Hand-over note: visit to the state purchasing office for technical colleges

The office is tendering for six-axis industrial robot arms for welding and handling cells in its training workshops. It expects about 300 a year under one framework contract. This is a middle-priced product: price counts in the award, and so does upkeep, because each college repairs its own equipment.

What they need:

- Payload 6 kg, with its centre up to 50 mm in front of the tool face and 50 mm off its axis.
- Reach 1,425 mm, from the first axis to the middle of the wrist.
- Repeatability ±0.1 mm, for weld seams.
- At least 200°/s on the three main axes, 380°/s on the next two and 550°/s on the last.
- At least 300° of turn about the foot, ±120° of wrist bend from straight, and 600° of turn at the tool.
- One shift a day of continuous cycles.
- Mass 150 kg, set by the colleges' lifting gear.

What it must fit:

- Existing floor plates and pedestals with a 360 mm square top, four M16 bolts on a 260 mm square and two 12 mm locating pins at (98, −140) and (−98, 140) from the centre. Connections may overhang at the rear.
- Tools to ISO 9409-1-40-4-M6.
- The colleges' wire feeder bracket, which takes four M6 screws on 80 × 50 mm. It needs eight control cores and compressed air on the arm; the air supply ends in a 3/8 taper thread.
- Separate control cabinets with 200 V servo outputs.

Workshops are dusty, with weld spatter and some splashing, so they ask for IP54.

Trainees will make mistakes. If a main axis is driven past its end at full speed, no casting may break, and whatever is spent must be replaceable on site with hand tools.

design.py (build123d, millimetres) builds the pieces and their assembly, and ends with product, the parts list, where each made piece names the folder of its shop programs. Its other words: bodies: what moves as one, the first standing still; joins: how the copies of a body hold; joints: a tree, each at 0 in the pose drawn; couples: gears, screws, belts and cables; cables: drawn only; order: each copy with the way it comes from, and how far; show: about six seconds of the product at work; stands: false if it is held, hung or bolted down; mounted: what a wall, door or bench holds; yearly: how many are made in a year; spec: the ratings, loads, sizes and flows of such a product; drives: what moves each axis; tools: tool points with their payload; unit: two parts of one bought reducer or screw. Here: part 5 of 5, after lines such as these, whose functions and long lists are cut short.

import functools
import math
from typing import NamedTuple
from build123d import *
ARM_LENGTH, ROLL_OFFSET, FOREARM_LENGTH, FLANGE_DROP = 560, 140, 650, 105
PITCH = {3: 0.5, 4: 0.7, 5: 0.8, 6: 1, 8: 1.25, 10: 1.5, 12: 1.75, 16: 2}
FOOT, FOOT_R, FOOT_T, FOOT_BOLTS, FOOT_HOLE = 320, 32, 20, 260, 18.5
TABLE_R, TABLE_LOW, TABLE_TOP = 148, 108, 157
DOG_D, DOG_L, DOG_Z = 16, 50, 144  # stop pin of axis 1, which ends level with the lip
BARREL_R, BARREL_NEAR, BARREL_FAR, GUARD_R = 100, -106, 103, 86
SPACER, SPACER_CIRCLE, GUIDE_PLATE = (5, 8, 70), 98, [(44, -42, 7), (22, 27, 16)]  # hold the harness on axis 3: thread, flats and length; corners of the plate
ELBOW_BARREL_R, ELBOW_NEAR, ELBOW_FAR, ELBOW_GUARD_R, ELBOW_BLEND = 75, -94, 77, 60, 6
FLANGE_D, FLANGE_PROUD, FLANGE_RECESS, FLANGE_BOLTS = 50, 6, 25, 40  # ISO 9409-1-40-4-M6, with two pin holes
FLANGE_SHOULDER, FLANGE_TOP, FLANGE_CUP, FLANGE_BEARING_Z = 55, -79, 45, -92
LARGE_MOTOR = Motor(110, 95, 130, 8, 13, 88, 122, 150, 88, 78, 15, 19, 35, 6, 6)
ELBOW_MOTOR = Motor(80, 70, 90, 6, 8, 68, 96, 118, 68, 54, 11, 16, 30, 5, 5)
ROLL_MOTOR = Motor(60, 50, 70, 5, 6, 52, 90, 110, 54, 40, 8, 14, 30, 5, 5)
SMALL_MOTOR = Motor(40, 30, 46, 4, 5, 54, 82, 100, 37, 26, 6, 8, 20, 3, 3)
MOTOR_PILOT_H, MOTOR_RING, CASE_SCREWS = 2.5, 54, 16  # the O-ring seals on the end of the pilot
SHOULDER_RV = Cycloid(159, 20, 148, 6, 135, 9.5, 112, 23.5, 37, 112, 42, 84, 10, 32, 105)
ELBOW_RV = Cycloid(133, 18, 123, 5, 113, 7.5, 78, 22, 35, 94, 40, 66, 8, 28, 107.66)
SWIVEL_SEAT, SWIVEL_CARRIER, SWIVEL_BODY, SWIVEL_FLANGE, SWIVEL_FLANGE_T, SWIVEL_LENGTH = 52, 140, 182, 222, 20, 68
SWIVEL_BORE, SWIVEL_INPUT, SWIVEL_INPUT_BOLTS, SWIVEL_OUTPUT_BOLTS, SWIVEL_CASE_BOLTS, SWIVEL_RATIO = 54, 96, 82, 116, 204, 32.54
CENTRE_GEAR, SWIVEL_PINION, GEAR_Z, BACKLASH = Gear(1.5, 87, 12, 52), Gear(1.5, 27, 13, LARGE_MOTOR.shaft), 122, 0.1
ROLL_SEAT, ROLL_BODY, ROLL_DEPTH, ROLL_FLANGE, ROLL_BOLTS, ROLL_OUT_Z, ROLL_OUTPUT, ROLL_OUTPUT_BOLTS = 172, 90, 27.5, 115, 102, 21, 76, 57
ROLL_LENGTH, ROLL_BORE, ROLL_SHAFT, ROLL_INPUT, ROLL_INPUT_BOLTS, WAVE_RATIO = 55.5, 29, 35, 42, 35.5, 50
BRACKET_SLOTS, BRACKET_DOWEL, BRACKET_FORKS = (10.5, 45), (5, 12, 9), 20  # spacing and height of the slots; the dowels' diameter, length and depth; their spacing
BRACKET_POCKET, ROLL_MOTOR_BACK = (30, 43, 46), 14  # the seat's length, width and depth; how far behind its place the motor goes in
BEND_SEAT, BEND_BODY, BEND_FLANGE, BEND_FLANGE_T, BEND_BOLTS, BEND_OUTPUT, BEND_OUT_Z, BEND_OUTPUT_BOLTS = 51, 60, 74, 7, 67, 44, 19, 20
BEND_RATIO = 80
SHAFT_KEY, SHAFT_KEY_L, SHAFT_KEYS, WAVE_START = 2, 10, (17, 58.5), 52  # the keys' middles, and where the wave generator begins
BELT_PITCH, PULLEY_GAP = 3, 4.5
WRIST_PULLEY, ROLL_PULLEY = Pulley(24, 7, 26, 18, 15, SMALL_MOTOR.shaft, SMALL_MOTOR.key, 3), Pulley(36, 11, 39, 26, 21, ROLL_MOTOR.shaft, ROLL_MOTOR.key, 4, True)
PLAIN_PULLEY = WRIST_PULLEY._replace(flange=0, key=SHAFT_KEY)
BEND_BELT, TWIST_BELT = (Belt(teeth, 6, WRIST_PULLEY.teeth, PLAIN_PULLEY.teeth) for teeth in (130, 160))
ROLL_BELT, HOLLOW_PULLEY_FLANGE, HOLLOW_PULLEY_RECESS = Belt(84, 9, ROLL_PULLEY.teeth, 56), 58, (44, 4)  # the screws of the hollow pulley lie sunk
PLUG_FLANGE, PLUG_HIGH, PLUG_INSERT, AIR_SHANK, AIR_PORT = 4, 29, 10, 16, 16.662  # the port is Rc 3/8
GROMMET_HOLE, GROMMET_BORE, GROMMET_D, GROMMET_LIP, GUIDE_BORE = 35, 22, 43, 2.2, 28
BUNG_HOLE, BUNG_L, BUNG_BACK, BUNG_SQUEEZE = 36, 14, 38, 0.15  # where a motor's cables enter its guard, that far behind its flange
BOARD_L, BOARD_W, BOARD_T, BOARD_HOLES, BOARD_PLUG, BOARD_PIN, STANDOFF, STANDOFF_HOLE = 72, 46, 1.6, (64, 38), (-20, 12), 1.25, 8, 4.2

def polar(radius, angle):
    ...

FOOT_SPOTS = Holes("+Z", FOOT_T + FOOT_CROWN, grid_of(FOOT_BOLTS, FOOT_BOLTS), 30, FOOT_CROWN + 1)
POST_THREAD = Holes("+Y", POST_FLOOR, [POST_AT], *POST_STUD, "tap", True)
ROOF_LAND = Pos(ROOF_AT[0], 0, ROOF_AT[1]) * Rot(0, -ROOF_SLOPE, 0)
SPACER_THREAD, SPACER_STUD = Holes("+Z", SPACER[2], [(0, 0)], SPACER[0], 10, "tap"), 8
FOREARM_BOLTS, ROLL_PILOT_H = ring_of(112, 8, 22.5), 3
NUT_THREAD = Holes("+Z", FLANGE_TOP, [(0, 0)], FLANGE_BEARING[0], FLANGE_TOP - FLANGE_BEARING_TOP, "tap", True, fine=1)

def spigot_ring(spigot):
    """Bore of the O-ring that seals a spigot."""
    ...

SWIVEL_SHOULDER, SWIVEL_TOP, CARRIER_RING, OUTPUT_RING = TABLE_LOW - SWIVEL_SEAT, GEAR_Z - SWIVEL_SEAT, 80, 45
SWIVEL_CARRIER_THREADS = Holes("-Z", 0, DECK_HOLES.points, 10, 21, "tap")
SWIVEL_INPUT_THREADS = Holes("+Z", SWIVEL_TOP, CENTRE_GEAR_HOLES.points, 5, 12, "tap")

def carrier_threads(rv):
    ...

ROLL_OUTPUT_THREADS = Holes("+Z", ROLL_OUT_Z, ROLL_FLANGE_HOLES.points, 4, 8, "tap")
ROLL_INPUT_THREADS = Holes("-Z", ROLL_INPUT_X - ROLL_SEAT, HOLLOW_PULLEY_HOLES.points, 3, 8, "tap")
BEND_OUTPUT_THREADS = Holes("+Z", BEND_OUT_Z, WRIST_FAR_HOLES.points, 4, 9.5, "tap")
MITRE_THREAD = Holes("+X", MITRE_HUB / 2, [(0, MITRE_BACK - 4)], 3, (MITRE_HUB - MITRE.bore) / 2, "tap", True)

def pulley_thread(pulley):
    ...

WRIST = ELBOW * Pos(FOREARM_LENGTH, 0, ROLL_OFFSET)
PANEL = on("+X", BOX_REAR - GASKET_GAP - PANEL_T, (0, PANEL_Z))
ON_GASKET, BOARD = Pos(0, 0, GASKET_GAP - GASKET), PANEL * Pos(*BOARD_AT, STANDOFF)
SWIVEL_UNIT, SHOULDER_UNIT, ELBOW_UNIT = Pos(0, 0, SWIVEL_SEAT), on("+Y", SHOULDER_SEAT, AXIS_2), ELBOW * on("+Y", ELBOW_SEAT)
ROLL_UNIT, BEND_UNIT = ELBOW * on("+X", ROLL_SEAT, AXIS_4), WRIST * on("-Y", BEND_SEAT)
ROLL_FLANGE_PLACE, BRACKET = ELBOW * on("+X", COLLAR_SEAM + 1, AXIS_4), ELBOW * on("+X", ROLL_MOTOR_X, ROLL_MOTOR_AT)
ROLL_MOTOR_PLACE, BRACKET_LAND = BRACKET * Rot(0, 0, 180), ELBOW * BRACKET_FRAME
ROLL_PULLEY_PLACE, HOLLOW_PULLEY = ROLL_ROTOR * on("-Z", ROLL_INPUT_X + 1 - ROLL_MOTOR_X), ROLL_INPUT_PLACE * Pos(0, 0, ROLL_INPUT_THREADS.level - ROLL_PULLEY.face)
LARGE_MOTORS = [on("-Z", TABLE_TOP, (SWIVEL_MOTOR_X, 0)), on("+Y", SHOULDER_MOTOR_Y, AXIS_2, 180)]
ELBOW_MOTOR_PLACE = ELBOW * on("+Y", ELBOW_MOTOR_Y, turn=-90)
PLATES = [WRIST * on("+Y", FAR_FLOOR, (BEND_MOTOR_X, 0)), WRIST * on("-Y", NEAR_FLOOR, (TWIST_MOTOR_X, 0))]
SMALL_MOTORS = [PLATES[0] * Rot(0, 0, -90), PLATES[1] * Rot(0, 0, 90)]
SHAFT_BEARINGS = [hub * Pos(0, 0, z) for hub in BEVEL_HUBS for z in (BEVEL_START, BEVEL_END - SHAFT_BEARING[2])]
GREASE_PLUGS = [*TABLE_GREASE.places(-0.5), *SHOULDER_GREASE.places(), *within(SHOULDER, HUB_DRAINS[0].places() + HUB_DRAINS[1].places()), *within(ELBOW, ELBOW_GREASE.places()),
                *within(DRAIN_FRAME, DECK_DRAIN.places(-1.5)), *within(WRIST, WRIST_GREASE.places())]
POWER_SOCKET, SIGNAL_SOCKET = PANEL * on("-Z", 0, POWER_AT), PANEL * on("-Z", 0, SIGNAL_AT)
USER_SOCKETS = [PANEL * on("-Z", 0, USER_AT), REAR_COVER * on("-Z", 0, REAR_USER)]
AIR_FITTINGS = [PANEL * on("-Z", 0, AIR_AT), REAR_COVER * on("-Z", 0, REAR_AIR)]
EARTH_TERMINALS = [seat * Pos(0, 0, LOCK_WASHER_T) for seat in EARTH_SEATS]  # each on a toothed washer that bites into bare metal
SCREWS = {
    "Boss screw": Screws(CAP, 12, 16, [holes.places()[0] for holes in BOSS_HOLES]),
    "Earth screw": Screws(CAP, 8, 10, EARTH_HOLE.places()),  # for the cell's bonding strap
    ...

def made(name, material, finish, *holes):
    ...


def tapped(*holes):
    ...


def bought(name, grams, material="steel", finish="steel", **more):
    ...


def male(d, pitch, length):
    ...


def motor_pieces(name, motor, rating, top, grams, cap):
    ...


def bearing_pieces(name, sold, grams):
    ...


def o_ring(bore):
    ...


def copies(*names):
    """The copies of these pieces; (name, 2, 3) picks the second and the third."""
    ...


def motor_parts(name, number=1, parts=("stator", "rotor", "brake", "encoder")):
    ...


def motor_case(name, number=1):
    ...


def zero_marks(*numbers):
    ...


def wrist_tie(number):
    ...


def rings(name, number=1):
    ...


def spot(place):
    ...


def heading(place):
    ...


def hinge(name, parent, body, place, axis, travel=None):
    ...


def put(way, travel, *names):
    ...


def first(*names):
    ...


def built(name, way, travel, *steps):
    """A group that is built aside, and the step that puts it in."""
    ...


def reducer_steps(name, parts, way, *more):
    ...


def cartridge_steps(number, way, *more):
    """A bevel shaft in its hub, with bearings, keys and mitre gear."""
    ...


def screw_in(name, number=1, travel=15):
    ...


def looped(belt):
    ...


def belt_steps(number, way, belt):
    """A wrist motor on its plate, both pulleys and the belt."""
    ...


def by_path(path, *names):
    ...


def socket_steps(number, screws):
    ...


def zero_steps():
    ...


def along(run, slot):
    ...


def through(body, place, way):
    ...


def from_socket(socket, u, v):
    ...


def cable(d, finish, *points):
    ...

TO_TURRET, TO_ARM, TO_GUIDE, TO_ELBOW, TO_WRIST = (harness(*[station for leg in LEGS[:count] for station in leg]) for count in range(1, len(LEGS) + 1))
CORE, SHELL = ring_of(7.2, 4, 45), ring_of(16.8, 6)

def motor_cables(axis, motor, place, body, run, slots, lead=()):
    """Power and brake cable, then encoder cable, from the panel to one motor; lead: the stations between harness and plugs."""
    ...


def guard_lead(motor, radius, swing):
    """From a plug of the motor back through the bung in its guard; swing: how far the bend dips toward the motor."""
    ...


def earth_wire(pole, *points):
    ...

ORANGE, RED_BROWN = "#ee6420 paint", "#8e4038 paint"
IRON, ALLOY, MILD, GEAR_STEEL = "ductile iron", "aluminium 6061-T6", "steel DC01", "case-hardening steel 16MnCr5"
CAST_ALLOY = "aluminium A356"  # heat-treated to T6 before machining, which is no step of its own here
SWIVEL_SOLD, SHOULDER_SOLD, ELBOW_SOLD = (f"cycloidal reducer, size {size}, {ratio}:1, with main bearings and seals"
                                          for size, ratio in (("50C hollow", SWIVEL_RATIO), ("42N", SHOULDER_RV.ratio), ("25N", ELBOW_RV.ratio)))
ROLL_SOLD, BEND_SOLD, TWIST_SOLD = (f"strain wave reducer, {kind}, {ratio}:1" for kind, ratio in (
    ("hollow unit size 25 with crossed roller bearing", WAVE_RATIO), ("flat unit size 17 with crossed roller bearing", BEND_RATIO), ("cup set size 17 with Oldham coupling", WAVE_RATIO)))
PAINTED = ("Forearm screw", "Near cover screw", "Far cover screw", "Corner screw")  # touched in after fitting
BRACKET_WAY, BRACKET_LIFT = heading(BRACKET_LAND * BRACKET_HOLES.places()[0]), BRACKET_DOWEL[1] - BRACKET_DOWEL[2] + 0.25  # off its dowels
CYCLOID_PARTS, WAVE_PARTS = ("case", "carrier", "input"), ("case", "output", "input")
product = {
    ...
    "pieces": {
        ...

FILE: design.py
        **made("Stop bar", "steel C45", "blackened steel"), **made("Stop buffer", "rubber NBR", "black rubber"),
        "Stop post": {**made("Stop post", "structural steel S355", "blackened steel")["Stop post"], "threads": male(POST_THREAD.d, POST_THREAD.pitch, POST_THREAD.depth)},
        **made("Roll flange", ALLOY, ORANGE), **made("Roll tube", "acetal (POM)", "white plastic"),
        **made("Forearm", CAST_ALLOY, ORANGE), **made("Near cover", CAST_ALLOY, ORANGE), **made("Far cover", CAST_ALLOY, ORANGE), **made("Motor plate", "mild steel S235", "zinc steel"),
        **made("Wrist body", ALLOY, ORANGE), **made("Bevel hub", "steel C45", "blackened steel"), **made("Bevel shaft", "alloy steel 42CrMo4", "steel"),
        **made("Spline carrier", ALLOY, ORANGE), **made("Output housing", ALLOY, ORANGE), **made("Flange nut", "steel C45", "steel", NUT_THREAD),
        "Tool flange": {**made("Tool flange", "alloy steel 42CrMo4", "blackened steel")["Tool flange"], "threads": [{**thread, "male": True} for thread in tapped(NUT_THREAD)]},
        **made("Zero plate", "stainless steel 304", "stainless steel"), **made("Guide bush", "acetal (POM)", "white plastic"),
        **motor_pieces("Large motor", LARGE_MOTOR, "1.5 kW, 4.8 N m", 5000, (3900, 1500, 1200, 400), ORANGE),
        **motor_pieces("Elbow motor", ELBOW_MOTOR, "750 W, 2.4 N m", 5000, (1700, 650, 550, 200), ORANGE),
        **motor_pieces("Roll motor", ROLL_MOTOR, "200 W, 0.64 N m", 6000, (720, 260, 330, 90), "black plastic"),
        **motor_pieces("Small motor", SMALL_MOTOR, "100 W, 0.32 N m", 6000, (320, 110, 150, 60), "black plastic"),
        "Swivel reducer case": bought(SWIVEL_SOLD, 6400),
        "Swivel reducer carrier": bought(SWIVEL_SOLD, 6800, threads=tapped(SWIVEL_CARRIER_THREADS)),
        "Swivel reducer input": bought(SWIVEL_SOLD, 1400, threads=tapped(SWIVEL_INPUT_THREADS)),
        "Shoulder reducer case": bought(SHOULDER_SOLD, 1900),
        "Shoulder reducer carrier": bought(SHOULDER_SOLD, 4200, threads=tapped(carrier_threads(SHOULDER_RV))),
        "Shoulder reducer input": bought(SHOULDER_SOLD, 240),
        "Elbow reducer case": bought(ELBOW_SOLD, 1150),
        "Elbow reducer carrier": bought(ELBOW_SOLD, 2500, threads=tapped(carrier_threads(ELBOW_RV))),
        "Elbow reducer input": bought(ELBOW_SOLD, 180),
        "Roll reducer case": bought(ROLL_SOLD, 1100),
        "Roll reducer output": bought(ROLL_SOLD, 570, threads=tapped(ROLL_OUTPUT_THREADS)),
        "Roll reducer input": bought(ROLL_SOLD, 380, threads=tapped(ROLL_INPUT_THREADS)),
        "Bend reducer case": bought(BEND_SOLD, 270),
        "Bend reducer output": bought(BEND_SOLD, 160, threads=tapped(BEND_OUTPUT_THREADS)),
        "Bend reducer input": bought(BEND_SOLD, 60),
        "Circular spline": bought(TWIST_SOLD, 65), "Flexspline": bought(TWIST_SOLD, 32), "Wave generator": bought(TWIST_SOLD, 60),
        "Mitre gear": bought("mitre gear, module 1.25, 20 teeth, bore 8 with keyway, hardened", 25, "steel C45", "blackened steel", threads=tapped(MITRE_THREAD)),

        **{name: bought(f"timing pulley HTD 3M, {pulley.teeth} teeth, {kind}, bore {pulley.bore} with keyway", grams, "aluminium 6061", "aluminium", threads=tapped(pulley_thread(pulley)))
           for name, pulley, kind, grams in (("Pulley", WRIST_PULLEY, "6 mm belt, flanged", 10), ("Plain pulley", PLAIN_PULLEY, "6 mm belt, no flanges", 9), ("Roll pulley", ROLL_PULLEY, "9 mm belt, one flange on the hub side", 31))},
        "Hollow pulley": bought(f"timing pulley HTD 3M, {ROLL_BELT.driven} teeth, 9 mm belt, one flange, bored and drilled to order", 33, "aluminium 6061", "aluminium"),
        "Shaft key": bought(f"parallel key DIN 6885 A {SHAFT_KEY} x {SHAFT_KEY} x {SHAFT_KEY_L}", 0.3, "steel C45"),
        **{name: bought(f"timing belt HTD 3M, {belt.width} wide, endless, {belt.teeth * BELT_PITCH} long, {belt.teeth} teeth", 6, "rubber", "black rubber", flexible=True)
           for name, belt in (("Roll belt", ROLL_BELT), ("Bend belt", BEND_BELT), ("Twist belt", TWIST_BELT))},
        **bearing_pieces("Gear bearing", "ball bearing 6812 C3, 60 x 78 x 10", 105), **bearing_pieces("Pivot bearing", "ball bearing 6809-2RS C3, 45 x 58 x 7", 40),
        **bearing_pieces("Flange bearing", "crossed roller bearing 50 x 66 x 8", 84),
        "Shaft bearing inner": {"bought": "BEARING 698"}, "Shaft bearing outer": {"bought": "BEARING 698"},  # with rubber seals
        "Circlip": bought("shaft circlip DIN 471 8 x 0.8", 0.2, "spring steel", "blackened steel", flexible=True),
        "Flange shim": bought("shim ring 61 x 66, from a set of 0.15 to 0.35 thick", 0.8, "spring steel"),  # picked to the bearing's measured width
        "Stop pin": bought(f"hardened dowel pin ISO 8734 {DOG_D} x {DOG_L}", 79, "bearing steel 100Cr6", ORANGE),
        "Buffer ring": bought("polyurethane ring 56 x 40 x 20, 90 Shore A", 29, "TPU", "black rubber"),
        **{f"{name} hub washer": bought(f"heavy washer DIN 7349 M{d}, hardened", grams, "steel C45", "blackened steel") for name, d, grams in (("Shoulder", 10, 12.7), ("Elbow", 8, 9.1))},
        "Spacer": bought("hexagon spacer M5 x 70, male and female, 8 across flats", 30, "steel", "zinc steel", threads=[*tapped(SPACER_THREAD), *male(SPACER[0], PITCH[SPACER[0]], SPACER_STUD)]),
        "Tube bush": bought("cable bush for a 40 mm bore, 36 clear", 4, "PA6", "black plastic"),
        "Guide sleeve": bought("slit rubber cable grip sleeve for 28 mm conduit, cable 22 to 24", 18, "rubber", "black rubber", flexible=True),
        "Sleeve clip": bought("worm-drive hose clip DIN 3017, 25 to 40, 9 wide, stainless", 16, "stainless steel 304", "stainless steel"),
        "Tube seal": bought("rotary shaft seal 48 x 62 x 7, NBR", 16, "rubber", "black rubber"),
        "Flange seal": bought("rotary shaft seal 55 x 63 x 5, NBR", 5, "rubber", "black rubber"),
        "Swivel carrier O-ring": o_ring(CARRIER_RING), "Hub O-ring": o_ring(OUTPUT_RING), "Motor O-ring": o_ring(MOTOR_RING),
        **{f"{name} case O-ring": o_ring(spigot_ring(d)) for name, d in (("Swivel", SWIVEL_BODY), ("Shoulder", SHOULDER_RV.body), ("Elbow", ELBOW_RV.body), ("Roll", ROLL_BODY), ("Bend", BEND_BODY))},
        **{name: bought(f"slit rubber grommet for a {GROMMET_HOLE} mm hole, {GROMMET_HOLE} x {bore}, 2 mm panel", grams, "rubber", "black rubber", flexible=True)
           for name, bore, grams in (("Grommet", GROMMET_BORE, 7), ("Guide grommet", GUIDE_BORE, 5))},
        **{f"{name} bung": bought(f"slit rubber sealing insert for a {BUNG_HOLE} mm hole, {cables}", grams, "rubber", "black rubber")
           for name, cables, grams in (("Shoulder", "bores 8 and 4.5", 20), ("Elbow", "bores 6.5 and 4.5", 20), ("Arm", "bore 22", 14))},
        "Grease plug": bought("taper screw plug DIN906 M10x1, steel, hexagon socket 5", 4, "mild steel S235", "blackened steel", threads=male(10, 1, 8)),
        "Breather": bought("breather plug M12x1.5 with cap", 14, "PA6", "black plastic", threads=male(12, 1.5, 10)),
        "Power socket": bought("heavy-duty panel connector, size 16B, 40 poles and earth, 16 A 500 V", 260, "aluminium", "grey paint"),
        "Signal socket": bought("heavy-duty panel connector, size 10B, 42 poles and earth, 10 A 250 V", 210, "aluminium", "grey paint"),
        "User socket": bought("heavy-duty panel connector, size 3A, 8 poles, 10 A 50 V", 45, "zinc", "grey paint"),
        "Air fitting": bought("bulkhead push-in fitting Rc3/8, 6 mm tube, M14x1 shank, 10 bar", 50, "brass", "nickel",
                              threads=[{"male": False, "d": AIR_PORT, "pitch": 1.337, "from": [0, 0, 15], "to": [0, 0, 4]}, *male(14, 1, AIR_SHANK)]),
        "Bulkhead nut": bought("bulkhead nut M14x1", 4, "brass", "nickel", threads=[{"male": False, "d": 14, "pitch": 1, "from": [0, 0, 0], "to": [0, 0, 4]}]),
        "Floor bolt": bought("floor anchor screw M16, socket head, class 12.9", 75, "steel", "blackened steel"),
        **{name: bought("cable tie 4.8 x 200, screw eye M5, nylon, 220 N", 1.5, "PA6", "black plastic", flexible=True) for name in ("Trunk tie", "Arm tie", "Wrist tie")},
        "Bumper sleeve": bought("spacer sleeve 8.4 x 12 x 5, steel", 2), "Bumper washer": {"bought": "ISO7089 M8"}, "Rear socket nut": {"bought": "ISO4032 M3"},
        "Bracket washer": {"bought": "ISO7089 M5"}, "Bracket dowel": {"bought": f"ISO2338 {BRACKET_DOWEL[0]}x{BRACKET_DOWEL[1]}"}, "Wrist tie nut": {"bought": "ISO4032 M5"},
        "Earth washer": bought("toothed lock washer DIN 6798 A, M5", 0.3, "spring steel", "zinc steel"),
        "Earth terminal": bought("ring terminal M5, 2.5 mm2", 1, "copper", "tin"),
        "Earth stud": {"bought": "STUD M5x12"}, "Earth nut": {"bought": "ISO4032 M5"}, "Standoff": {"bought": f"STANDOFF M3x{STANDOFF}"}, "Dowel": {"bought": "ISO2338 8x24"},
        **{name: {"bought": f"{screws.standard} M{screws.d}x{screws.length}", "finish": ORANGE if name in PAINTED else "zinc steel" if name == "Bond screw" else "blackened steel"}
           for name, screws in SCREWS.items()},
    },
    "bodies": {
        "base": copies("Base"),
        "turret": copies("Swivel table", "Swivel reducer case", "Swivel case O-ring", "Swivel case screw", "Gear bearing outer", "Tube seal", "Dowel", *motor_case("Large", 1), "Swivel motor screw",
                         "Turret", "Turret screw", "Stop pin", "Stop post", "Buffer ring", "Turret cover", "Turret gasket", "Turret cover screw", ("Grommet", 1), ("Grease plug", 1, 2), *zero_marks(2, 3),
                         "Roof cover", "Roof gasket", "Roof cover screw", ("Motor O-ring", 1, 2), "Shoulder bung", ("Trunk tie", 2), ("Tie screw", 2),
                         *motor_case("Large", 2), "Shoulder motor screw", "Shoulder reducer case", "Shoulder case O-ring", "Shoulder case screw"),
        "swivel gear": copies("Centre gear", "Swivel reducer input", "Centre gear screw", "Gear bearing inner"),
        "swivel rotor": copies(("Large motor rotor", 1), "Swivel pinion", "Swivel pinion set screw"),
        "shoulder rotor": copies(("Large motor rotor", 2), "Shoulder reducer input", "Shoulder gear screw"),
        "lower arm": copies("Lower arm", "Shoulder reducer carrier", "Elbow reducer carrier", ("Hub O-ring", 1, 2), "Shoulder hub screw", "Elbow hub screw", "Duct cover", "Duct gasket",
                            "Shoulder hub washer", "Elbow hub washer", "Arm bung", "Spacer", "Guide plate", "Guide plate screw", "Guide grommet",
                            "Duct cover screw", ("Grommet", 2), ("Grease plug", 3, 4), "Arm tie", ("Tie screw", 3, 4), ("Earth terminal", 3), ("Earth washer", 3), ("Bond screw", 2),
                            "Bumper", "Bumper sleeve", "Bumper washer", "Bumper screw", "Stop pad", "Stop pad screw", *zero_marks(4, 5)),
        "elbow housing": copies("Elbow housing", "Elbow reducer case", "Elbow case O-ring", "Elbow case screw", *motor_case("Elbow"), "Elbow motor screw", "Roll reducer case", "Roll case O-ring",
                                "Roll case screw", *motor_case("Roll"), "Roll motor screw", "Motor bracket", "Bracket screw", "Bracket washer", "Bracket dowel", "Roll belt", "Side cover", "Side cover screw", "Rear cover",
                                "Rear gasket", "Rear cover screw", ("User socket", 2), "Rear socket screw", "Rear socket nut", ("Air fitting", 2), ("Bulkhead nut", 2), ("Grease plug", 5),
                                "Guide tube", "Guide flange", "Guide bush", "Guide sleeve", "Sleeve clip", "Guide screw", *wrist_tie(1),
                                ("Motor O-ring", 3), "Elbow bung", "Breather", "Box screw", *zero_marks(6, 7)),
        "elbow rotor": copies("Elbow motor rotor", "Elbow reducer input", "Elbow gear screw"),
        "roll input": copies("Hollow pulley", "Roll reducer input", "Hollow pulley screw"),
        "roll rotor": copies("Roll motor rotor", "Roll pulley", "Roll pulley set screw"),
        "forearm": copies("Forearm", "Roll reducer output", "Roll flange", "Roll flange screw", "Roll tube", "Roll tube screw", "Forearm screw", *motor_case("Small", 1), *motor_case("Small", 2),
                          "Small motor screw", *wrist_tie(2), "Motor plate", "Plate screw", "Bend belt", "Twist belt", "Bend reducer case", "Bend case O-ring",
                          "Bend case screw", "Pivot bearing outer", "Near cover", "Near cover screw", "Far cover", "Far cover screw", *zero_marks(8, 9)),
        "bend rotor": copies(("Small motor rotor", 1), ("Pulley", 1), ("Pulley set screw", 1)),
        "bend input": copies("Bend reducer input", ("Plain pulley", 1), ("Pulley set screw", 2)),
        "twist rotor": copies(("Small motor rotor", 2), ("Pulley", 2), ("Pulley set screw", 3)),
        "wrist": copies("Wrist body", "Bend reducer output", "Wrist screw", "Pivot bearing inner", ("Bevel hub", 1, 2), "Bevel hub screw", ("Shaft bearing outer", 1, 2, 3, 4), "Spline carrier",
                        "Circular spline", "Spline screw", "Output housing", "Corner screw", "Flange bearing outer", "Flange shim", "Flange seal", ("Grease plug", 7), *zero_marks(10)),
        "twist shaft": copies(("Bevel shaft", 1), ("Mitre gear", 1), ("Mitre set screw", 1), ("Shaft bearing inner", 1, 2), ("Circlip", 1), ("Shaft key", 1, 2), ("Plain pulley", 2), ("Pulley set screw", 4)),
        "twist input": copies(("Bevel shaft", 2), ("Mitre gear", 2), ("Mitre set screw", 2), ("Shaft bearing inner", 3, 4), ("Circlip", 2), ("Shaft key", 3, 4), "Wave generator", "Wave generator screw"),
        "flange": copies("Tool flange", "Flexspline", "Flexspline screw", "Flange bearing inner", "Flange nut"),
    },
    # Bearings are pressed on their journals and slide in their housings. Thread locker sets the flange nut, the stop post and all screws but the earth bonds, and seals the threads that pass through.
    # Machined joints without a gasket (turret foot, side and forearm covers, wrist) and the gap round motor 1 take liquid sealant, not drawn
    "joins": [
        ["Cable tube-1", "Base-1", "press"], ["Earth stud-1", "Connector panel-1", "press"], *[[name, "Connector panel-1", "press"] for name in copies("Standoff")],
        *[[name, "Swivel table-1", "press"] for name in copies("Dowel", "Tube seal", "Stop pin")], ["Gear bearing inner-1", "Centre gear-1", "press"],
        ["Pivot bearing inner-1", "Bevel hub-1", "press"], ["Flange seal-1", "Output housing-1", "press"],
        ["Flange bearing inner-1", "Tool flange-1", "press"], *[[f"Circlip-{k}", f"Bevel shaft-{k}", "snap"] for k in (1, 2)],
        *[[f"Shaft bearing inner-{k}", f"Bevel shaft-{(k + 1) // 2}", "press"] for k in (1, 2, 3, 4)],
        ["Shoulder bung-1", "Turret-1", "press"], ["Elbow bung-1", "Elbow housing-1", "press"], ["Arm bung-1", "Lower arm-1", "press"],
        *[[f"Tube bush-{k}", "Cable tube-1", "press"] for k in (1, 2)], *[[name, "Stop bar-1", "glue"] for name in copies("Stop buffer")],
        ["Guide tube-1", "Guide flange-1", "weld"], ["Guide sleeve-1", "Guide tube-1", "clamp"], ["Guide grommet-1", "Guide plate-1", "snap"],
        *[[name, "Guide sleeve-1", "clamp"] for name in copies("Sleeve clip")], *[[name, "Elbow housing-1", "press"] for name in copies("Bracket dowel")],
        *[[f"Grommet-{k}", f"{cover} cover-1", "snap"] for k, cover in enumerate(("Turret", "Duct"), 1)],
    ],
    # Ranges count from the upright pose with the flange down: shoulder +180 to -78 from level, bend 135 either side of straight. The controller keeps them,
    # and ends the shoulder's at -84 where the elbow housing would come down on the connector box.
    # Buffered stops lie 1 to 3 degrees beyond on the three main axes: pin and bar, arm and post, bumper and pad. The wrist axes have none.
    # In a crash at full speed and reach (350 J) the stop bar bends, at about 19 kN, and is changed.
    # On axis 2 (420 J with the rotor and the arm's fall) the post's neck bends by 16 degrees at 22 to 33 kN, and the arm comes to rest at -103; the post is screwed out and changed.
    # Forward, the arm can strike the floor or the pedestal's top before it meets the post.
    # On axis 3 the bumper and the pad are squeezed against their cast lugs and spring back.
    "joints": [
        hinge("swivel", "base", "turret", Pos(0, 0, TABLE_LOW), "+Z", [-172, 172]),
        hinge("shoulder", "turret", "lower arm", SHOULDER_UNIT, "+Y", [-90, 168]),
        hinge("elbow", "lower arm", "elbow housing", ELBOW_UNIT, "-Y", [-82, 180]),
        hinge("roll", "elbow housing", "forearm", ROLL_UNIT, "+X", [-180, 180]),
        hinge("bend", "forearm", "wrist", WRIST, "-Y", [-45, 225]),
        hinge("twist", "wrist", "flange", WRIST * Pos(0, 0, FLANGE_BEARING_Z), "-Z", [-360, 360]),
        hinge("swivel gear", "turret", "swivel gear", Pos(0, 0, GEAR_Z), "+Z"),
        hinge("swivel rotor", "turret", "swivel rotor", LARGE_MOTORS[0], "+Z"),
        hinge("shoulder rotor", "turret", "shoulder rotor", LARGE_MOTORS[1], "+Y"),
        hinge("elbow rotor", "elbow housing", "elbow rotor", ELBOW_MOTOR_PLACE, "-Y"),
        hinge("roll input", "elbow housing", "roll input", HOLLOW_PULLEY, "+X"),
        hinge("roll rotor", "elbow housing", "roll rotor", BRACKET, "+X"),
        hinge("bend input", "forearm", "bend input", BEND_UNIT, "-Y"),
        hinge("bend rotor", "forearm", "bend rotor", PLATES[0], "-Y"),
        hinge("twist input", "wrist", "twist input", SHAFT_BEARINGS[2], "-Z"),
        hinge("twist shaft", "wrist", "twist shaft", SHAFT_BEARINGS[0], "-Y"),
        hinge("twist rotor", "forearm", "twist rotor", PLATES[1], "-Y"),
    ],
    "couples": [
        {"follows": "swivel gear", "drive": "swivel", "ratio": -SWIVEL_RATIO, "between": ["Swivel reducer input-1", "Swivel reducer carrier-1"], "unit": True},
        {"follows": "swivel rotor", "drive": "swivel gear", "ratio": -CENTRE_GEAR.teeth / SWIVEL_PINION.teeth, "between": ["Swivel pinion-1", "Centre gear-1"]},
        {"follows": "shoulder rotor", "drive": "shoulder", "ratio": SHOULDER_RV.ratio, "between": ["Shoulder reducer input-1", "Shoulder reducer carrier-1"], "unit": True},
        {"follows": "elbow rotor", "drive": "elbow", "ratio": -ELBOW_RV.ratio, "between": ["Elbow reducer input-1", "Elbow reducer carrier-1"], "unit": True},
        {"follows": "roll input", "drive": "roll", "ratio": -WAVE_RATIO, "between": ["Roll reducer input-1", "Roll reducer output-1"], "unit": True},
        {"follows": "roll rotor", "drive": "roll input", "between": ["Roll pulley-1", "Hollow pulley-1"], "belt": "Roll belt-1"},
        {"follows": "bend input", "drive": "bend", "ratio": -BEND_RATIO, "between": ["Bend reducer input-1", "Bend reducer output-1"], "unit": True},
        {"follows": "bend rotor", "drive": "bend input", "between": ["Pulley-1", "Plain pulley-1"], "belt": "Bend belt-1"},
        {"follows": "twist input", "drive": "twist", "ratio": -WAVE_RATIO, "between": ["Wave generator-1", "Flexspline-1"], "unit": True},
        {"follows": "twist shaft", "drive": "twist input", "ratio": -1, "between": ["Mitre gear-1", "Mitre gear-2"]},
        {"follows": "twist rotor", "drive": "twist shaft", "between": ["Pulley-2", "Plain pulley-2"], "belt": "Twist belt-1"},  # it turns with the bend as well, as its drive says
    ],
    # Rated: motor torque x ratio x 0.8 for a cycloidal reducer, 0.6 for a strain wave one with its belt. Peak: the least that motor and reducer bear.
    # Axis 4 has 0.95 N m after its belt, of which the hollow unit's seals and bearings take 0.56; the rest is taken x 50 x 0.85.
    # The motor bracket and both motor plates slide so that the pulleys' centres move 2 mm either way, to set their belts. Two dowels keep motor 4 parallel within 0.12 degrees.
    "drives": [
        {"joint": "swivel", "by": ["Large motor stator-1", "Large motor rotor-1"], "rated": 400, "peak": 1150, "speed": 230, "brake": True},
        {"joint": "shoulder", "by": ["Large motor stator-2", "Large motor rotor-2"], "rated": 405, "peak": 1020, "speed": 230, "brake": True},
        {"joint": "elbow", "by": ["Elbow motor stator-1", "Elbow motor rotor-1"], "rated": 205, "peak": 600, "speed": 230, "brake": True},
        {"joint": "roll", "by": ["Roll motor stator-1", "Roll motor rotor-1"], "rated": 16, "peak": 90, "speed": 430, "brake": True},
        {"joint": "bend", "by": ["Small motor stator-1", "Small motor rotor-1"], "rated": 15, "peak": 29, "speed": 430, "brake": True},
        {"joint": "twist", "by": ["Small motor stator-2", "Small motor rotor-2"], "rated": 9.6, "peak": 30, "speed": 640, "brake": True, "with": "bend"},
    ],
    "tools": [{"on": "Tool flange-1", "at": spot(WRIST * Pos(0, 0, -FLANGE_DROP)), "payload_kg": 6}],  # its centre may lie 167 from axis 5 and 100 from axis 6; taken on the flange
    # Electrics. The cabinet (4.4 kVA) holds the six amplifiers, the 24 V supply and the two-channel stop circuit, which cuts amplifiers and brake supply.
    # It also holds the mains breaker and the fuses of the 24 V outputs, and each amplifier trips on overload of its motor.
    # Rails: 200 V three-phase from each amplifier, by the power socket (16 A a pole); 24 V, 3 A for the brakes, one switched output each, by the power socket;
    # 5 V, 0.6 A for the encoders, by the signal socket; 3.6 V, 0.3 mA from the battery board, which keeps the turn counts while the cabinet is off.
    # Amplifiers and brake outputs 1 and 2: motors of 7 A, 21 A for 3 s, brakes of 0.8 A; 8 mm cable, 4 x 1.5 and 2 x 0.5 mm2.
    # Amplifier and brake output 3: motor of 4.4 A, 13 A for 3 s, brake of 0.4 A; 6.5 mm cable, 4 x 0.75 and 2 x 0.3 mm2.
    # Amplifier and brake output 4: motor of 1.6 A, 5.8 A for 3 s, brake of 0.3 A; 5 mm cable, 6 x 0.3 mm2.
    # Amplifiers and brake outputs 5 and 6: motors of 0.9 A, 2.8 A for 3 s, brakes of 0.3 A; 5 mm cable, 6 x 0.3 mm2.
    # Encoders 1 to 6: serial input of their amplifier; 4.5 mm cable, three shielded pairs for 5 V, data and battery.
    # The user's eight cores and the air hose pass from the panel to the elbow's rear cover. Panel, base and lower arm each have an earth wire
    # from the power socket; the other links are earthed by the earth core of the motors that are bolted to them.
    # The leads are torsion cable for 360 degrees a metre. Between their ties they twist by that much on axis 1, by 265 on axis 3 and by 320 on axis 4.
    # Each is drawn in from its motor with its crimp contacts on, which then click into the sockets; the slit grommets, bungs and sleeve close round the bundle last.
    # The clipped sleeve at the mouth of the guide tube grips all ten leads, so the loop's twist and swing end there.
    # Outside the castings the bundle wears a zipped sleeve; this, the sealing tape under the grommets and the sockets' own gaskets are not drawn
    "cables": [
        *motor_cables(1, LARGE_MOTOR, LARGE_MOTORS[0], "turret", TO_TURRET, [(-13, 0), polar(14.7, 210)],
                      [((58, 36, -86), (1, 0.6, 0)), ((82, 50, -40), (0, 0, 1)), ((30, 20, 38), (-1, -0.6, 0))]),
        *motor_cables(2, LARGE_MOTOR, LARGE_MOTORS[1], "turret", TO_TURRET, [(13, 0), polar(14.7, -30)], guard_lead(LARGE_MOTOR, GUARD_R, 8)),
        *motor_cables(3, ELBOW_MOTOR, ELBOW_MOTOR_PLACE, "elbow housing", TO_ELBOW, [SHELL[0], SHELL[1]], [((56, 18, 52), (-0.5, -1, -0.5)), *guard_lead(ELBOW_MOTOR, ELBOW_GUARD_R, 4)]),
        *motor_cables(4, ROLL_MOTOR, ROLL_MOTOR_PLACE, "elbow housing", TO_GUIDE, [SHELL[2], SHELL[4]], [((-6, 58, 57), (1, 0, 0)), ((38, 31, 59), (0, -1, 0)), ((12, 0, 41), (-0.6, 0, -0.8))]),
        *motor_cables(5, SMALL_MOTOR, SMALL_MOTORS[0], "forearm", TO_WRIST, CORE[:2], [((8, 0, 28), (-0.5, 0, -1))]),
        *motor_cables(6, SMALL_MOTOR, SMALL_MOTORS[1], "forearm", TO_WRIST, CORE[2:], [((23, -28, 18), (0, 0, 1)), ((12, -15, 42), (-0.8, 1, 0)), ((0, 0, 20), (0, 0, -1))]),
        cable(5, "grey rubber", from_socket(USER_SOCKETS[0], 0, 0), *along(TO_ELBOW, SHELL[5]), through("elbow housing", USER_SOCKETS[1] * Pos(0, 0, -PLUG_INSERT), (-1, 0, 0))),
        cable(6, "blue plastic", through("base", AIR_FITTINGS[0] * Pos(0, 0, -AIR_SHANK), (1, 0, 0)), *along(TO_ELBOW, SHELL[3]),
              through("elbow housing", AIR_FITTINGS[1] * Pos(0, 0, -AIR_SHANK), (-1, 0, 0))),
        *[cable(1.6, finish, through("base", BOARD * Pos(BOARD_PLUG[0] + pin, BOARD_PLUG[1], BOARD_T + 7), (1, 0, 0)), through("base", SIGNAL_SOCKET * Pos(10, 2 * pin, -PLUG_INSERT), (-1, 0, 0)))
          for finish, pin in (("red rubber", BOARD_PIN), ("black rubber", -BOARD_PIN))],
        earth_wire((11, 36), through("base", PANEL * Pos(-20, 18, 36), (0, 1, -0.4)), through("base", EARTH_TERMINALS[0] * Pos(0, -16, 2.5), (0, 0, 1))),
        earth_wire((11, -36), through("base", PANEL * Pos(-20, -10, 30), (0, 1, 0.3)), through("base", EARTH_TERMINALS[1] * Pos(0, -16, 2.5), (0, 0, 1))),
        earth_wire((-11, -36), *along(TO_TURRET, polar(14.7, 150)), *along(TO_ARM[len(TO_TURRET):], polar(10.3, 90)), through("lower arm", EARTH_TERMINALS[2] * Pos(0, -16, 2.5), (0, 0, 1))),
    ],
    "order": [
        first("Base"), put("+Z", 130, "Cable tube"), put("+Z", 20, ("Tube bush", 1)), put("-Z", 60, ("Tube bush", 2)), put("+Z", 130, "Swivel carrier O-ring"),
        *built("stop bar", "+Z", 40, first("Stop bar"), put("+Y", 10, ("Stop buffer", 1)), put("-Y", 10, ("Stop buffer", 2))), put("+Z", 40, "Stop bar screw"),
        *built("turret", "+Z", 130, first("Swivel table"), put("+Z", 20, "Tube seal"), put("+Z", 25, "Dowel"), put("+X", 45, "Stop pin"),
               *reducer_steps("Swivel", CYCLOID_PARTS, "-Z", put("+Z", 30, "Centre gear"), put("+Z", 40, "Centre gear screw"), put("+Z", 20, *rings("Gear bearing"))),
               put("-Z", 100, "Swivel case screw"), put("+Z", 40, "Turret"), put("-Z", 130, "Turret screw"),
               *built("stop post", "+Y", 90, first("Stop post"), put("-Y", 135, "Buffer ring"))),
        put("-Z", 80, "Deck screw"), put("-Z", 30, "Base gasket"), put("-Z", 30, "Base cover"), put("-Z", 30, "Base cover screw"),
        put("+Z", 260, ("Motor O-ring", 1)), *built("swivel motor", "+Z", 300, first(*motor_parts("Large", 1)), put("-Z", 40, "Swivel pinion"), screw_in("Swivel pinion set screw")),
        put("+Z", 260, "Swivel motor screw"),
        *reducer_steps("Shoulder", CYCLOID_PARTS, "+Y"), put("+Y", 60, "Shoulder case screw"), by_path([[25, 0, 0], [0, -150, 0]], "Shoulder bung"), put("-Y", 170, ("Motor O-ring", 2)),
        put("-Y", 200, *motor_parts("Large", 2)), put("-Y", 180, "Shoulder motor screw"),
        put("+Y", 70, "Shoulder gear screw"), put("+Y", 20, ("Hub O-ring", 1)),
        *built("lower arm", "+Y", 80, first("Lower arm"), put("-Y", 40, "Bumper"), put("-Y", 40, "Bumper sleeve"), put("-Y", 40, "Bumper washer"), put("-Y", 50, "Bumper screw"),
               put("-X", 20, "Stop pad"), put("-X", 30, "Stop pad screw")),
        put("+Y", 100, "Shoulder hub washer"), put("+Y", 100, "Shoulder hub screw"),
        *built("elbow housing", "-Y", 80, first("Elbow housing"), *reducer_steps("Elbow", CYCLOID_PARTS, "+Y"), put("+Y", 60, "Elbow case screw"),
               by_path([[0, 0, -25], [0, -120, 0]], "Elbow bung"), put("-Y", 140, ("Motor O-ring", 3)), put("-Y", 170, *motor_parts("Elbow")),
               put("-Y", 150, "Elbow motor screw"), put("+Y", 70, "Elbow gear screw"), put("+Y", 20, ("Hub O-ring", 2)),
               *reducer_steps("Roll", WAVE_PARTS, "+X", put("-X", 30, "Hollow pulley"), put("-X", 30, "Hollow pulley screw")), put("+X", 40, "Roll case screw"),
               # The belt is hung on the hollow pulley through the empty side window. The motor goes in behind it, and forward into the loop, which is held open beside the foot.
               put(BRACKET_WAY, 60, "Bracket dowel"), looped("Roll belt"),
               {"group": "roll motor", "steps": [first("Motor bracket"), put("-X", 40, *motor_parts("Roll")), put("-X", 120, "Roll motor screw"), put("+X", 60, "Roll pulley"),
                                                 screw_in("Roll pulley set screw", 1, 60)]},
               {"put": ["@roll motor"], "path": [[BRACKET_LIFT * v for v in BRACKET_WAY], [-ROLL_MOTOR_BACK, 0, 0], [0, 100, 0]]},
               put(BRACKET_WAY, 40, "Bracket washer"), put(BRACKET_WAY, 60, "Bracket screw"), put("+Y", 20, "Side cover"), put("+Y", 20, "Side cover screw"), put("+X", 30, "Breather", "Box screw")),
        put("+Y", 100, "Elbow hub washer"), put("+Y", 100, "Elbow hub screw"),
        put("+Y", 30, "Guide bush"), *built("guide tube", "+Y", 30, first("Guide tube"), put("-Y", 25, "Guide flange")), put("+Y", 25, "Guide screw"),
        put("+X", 30, "Roll flange"), put("+X", 30, "Roll flange screw"), put("+X", 110, "Roll tube"), put("+X", 20, "Roll tube screw"), put("+X", 30, "Forearm"),
        put("+Y", 30, ("Wrist tie screw", 2)), *[by_path([[0, -12, 0], [20, 0, -45], [0, -110, 0]], part) for part in wrist_tie(2)[1:]],
        *[by_path([[30, 0, 0], [0, *polar(40, 22.5 + 45 * k)]], ("Forearm screw", k + 1)) for k in range(len(FOREARM_BOLTS))],
        put("+X", 110, "Wrist body"), *reducer_steps("Bend", WAVE_PARTS, "+Y"), put("+Y", 40, "Bend case screw"), put("-Y", 110, "Wrist screw"),
        *cartridge_steps(2, "-Z"), *cartridge_steps(1, "-Y", put("+Y", 45, *rings("Pivot bearing"))), put("-Z", 30, "Wave generator"), put("-Z", 30, "Wave generator screw"),
        *built("twist unit", "-Z", 40, first("Output housing"), put("-Z", 15, "Flange seal"),
               *built("tool flange", "+Z", 50, first("Tool flange"), put("+Z", 25, *rings("Flange bearing")), put("+Z", 15, "Flange nut")),
               put("+Z", 20, "Flange shim"), put("+Z", 30, "Spline carrier"), put("+Z", 40, "Flexspline"), put("+Z", 45, "Flexspline screw"), put("+Z", 20, "Circular spline"), put("+Z", 25, "Spline screw")),
        put("-Z", 60, "Corner screw"),
        *belt_steps(1, "+Y", "Bend belt"), *belt_steps(2, "-Y", "Twist belt"),
        put("+Y", 30, "Far cover"), put("+Y", 30, "Far cover screw"), put("-Y", 30, "Near cover"), put("-Y", 30, "Near cover screw"),
        put("-X", 20, "Rear gasket"), *built("rear cover", "-X", 40, first("Rear cover"), *socket_steps(2, "Rear socket screw"), put("+X", 20, "Rear socket nut"),
                                            *[put(way, 20, part) for way, part in zip(("-X", "+X", "+X"), wrist_tie(1))]),
        put("-X", 20, "Rear cover screw"),
        put("+Y", 90, "Arm tie"), put("+Y", 90, ("Tie screw", 3, 4)), *[put("+Y", 90, part) for part in (("Earth washer", 3), ("Earth terminal", 3), ("Bond screw", 2))],
        put("+Y", 140, ("Trunk tie", 2)), put("+Y", 140, ("Tie screw", 2)), *[put(heading(ROOF_LAND), 20, name) for name in ("Roof gasket", "Roof cover", "Roof cover screw")],
        *[by_path([[0, 0, 20], [-100, 0, 0]], (name, 1)) for name in ("Trunk tie", "Tie screw")], *[put("-X", 40, part) for part in (("Earth washer", 2), ("Earth terminal", 2), ("Bond screw", 1))],
        put("+Y", 20, "Duct gasket"), put("+Y", 20, "Duct cover"), put("+Y", 20, "Duct cover screw"), put("+Y", 15, ("Grommet", 2)),
        put("+Y", 60, "Turret gasket"), put("+Y", 60, "Turret cover"), put("+Y", 20, "Turret cover screw"), put("+Y", 15, ("Grommet", 1)),
        put("-X", 20, "Panel gasket"),
        *built("panel", "-X", 50, first("Connector panel"), put("-X", 20, "Standoff", "Earth stud"), put("-X", 30, "Power socket", "Signal socket"), put("-X", 40, "Socket screw"), *socket_steps(1, "User socket screw"),
               put("+X", 20, "Earth washer"), put("+X", 20, "Earth terminal"), put("+X", 20, "Earth nut"), put("+X", 20, "Battery board"), put("+X", 20, "Board screw")),
        put("-X", 45, "Panel screw"), put("+Z", 20, "Earth screw"),
        *[put(heading(place), 15, ("Grease plug", number)) for number, place in enumerate(GREASE_PLUGS, 1)], *[screw_in("Boss screw", number, 30) for number in (1, 2, 3)],
        by_path([[0, 0, 40], [0, 70, 0]], "Arm bung"), put("+Y", 100, "Spacer"), put("+Y", 30, "Guide plate"), put("+Y", 30, "Guide plate screw"), put("+Y", 30, "Guide grommet"),
        put("-X", 25, "Guide sleeve"), *[put("-X", 50, ("Sleeve clip", number)) for number in (1, 2)],
        *zero_steps(), *[by_path([[0, 0, 25], [0, y, 0]], ("Floor bolt", number)) for number, (_, y) in enumerate(FOOT_SPOTS.points, 1)],
    ],
    "show": [
        {"move": {"swivel": -55, "shoulder": 38, "elbow": 8, "bend": 30, "twist": 90}, "seconds": 1.2},
        {"move": {"shoulder": 55, "elbow": 14, "bend": 41}, "seconds": 0.6},
        {"move": {"swivel": 10, "shoulder": -15, "elbow": 15, "roll": 95, "bend": 130, "twist": -120}, "seconds": 1.3},
        {"move": {"swivel": 120, "shoulder": 30, "elbow": 22, "roll": -90, "bend": 40, "twist": -280}, "seconds": 1.4},
        {"move": {"shoulder": 48, "elbow": 20, "roll": 0, "bend": 28}, "seconds": 0.7},
        {"move": {"swivel": 0, "shoulder": 0, "elbow": 0, "bend": 0, "twist": 0}, "seconds": 1.3},
    ],
    "stands": False,
    "mounted": copies("Base", "Floor bolt"),  # the bolts go on 31 mm into the floor
    "spec": {"grams": 150000, "volts": 200, "ip": 54, "mates": [["Tool flange-1", f"PCD {FLANGE_BOLTS}"], ["Base-1", f"holes {FOOT_BOLTS}"]]},
}
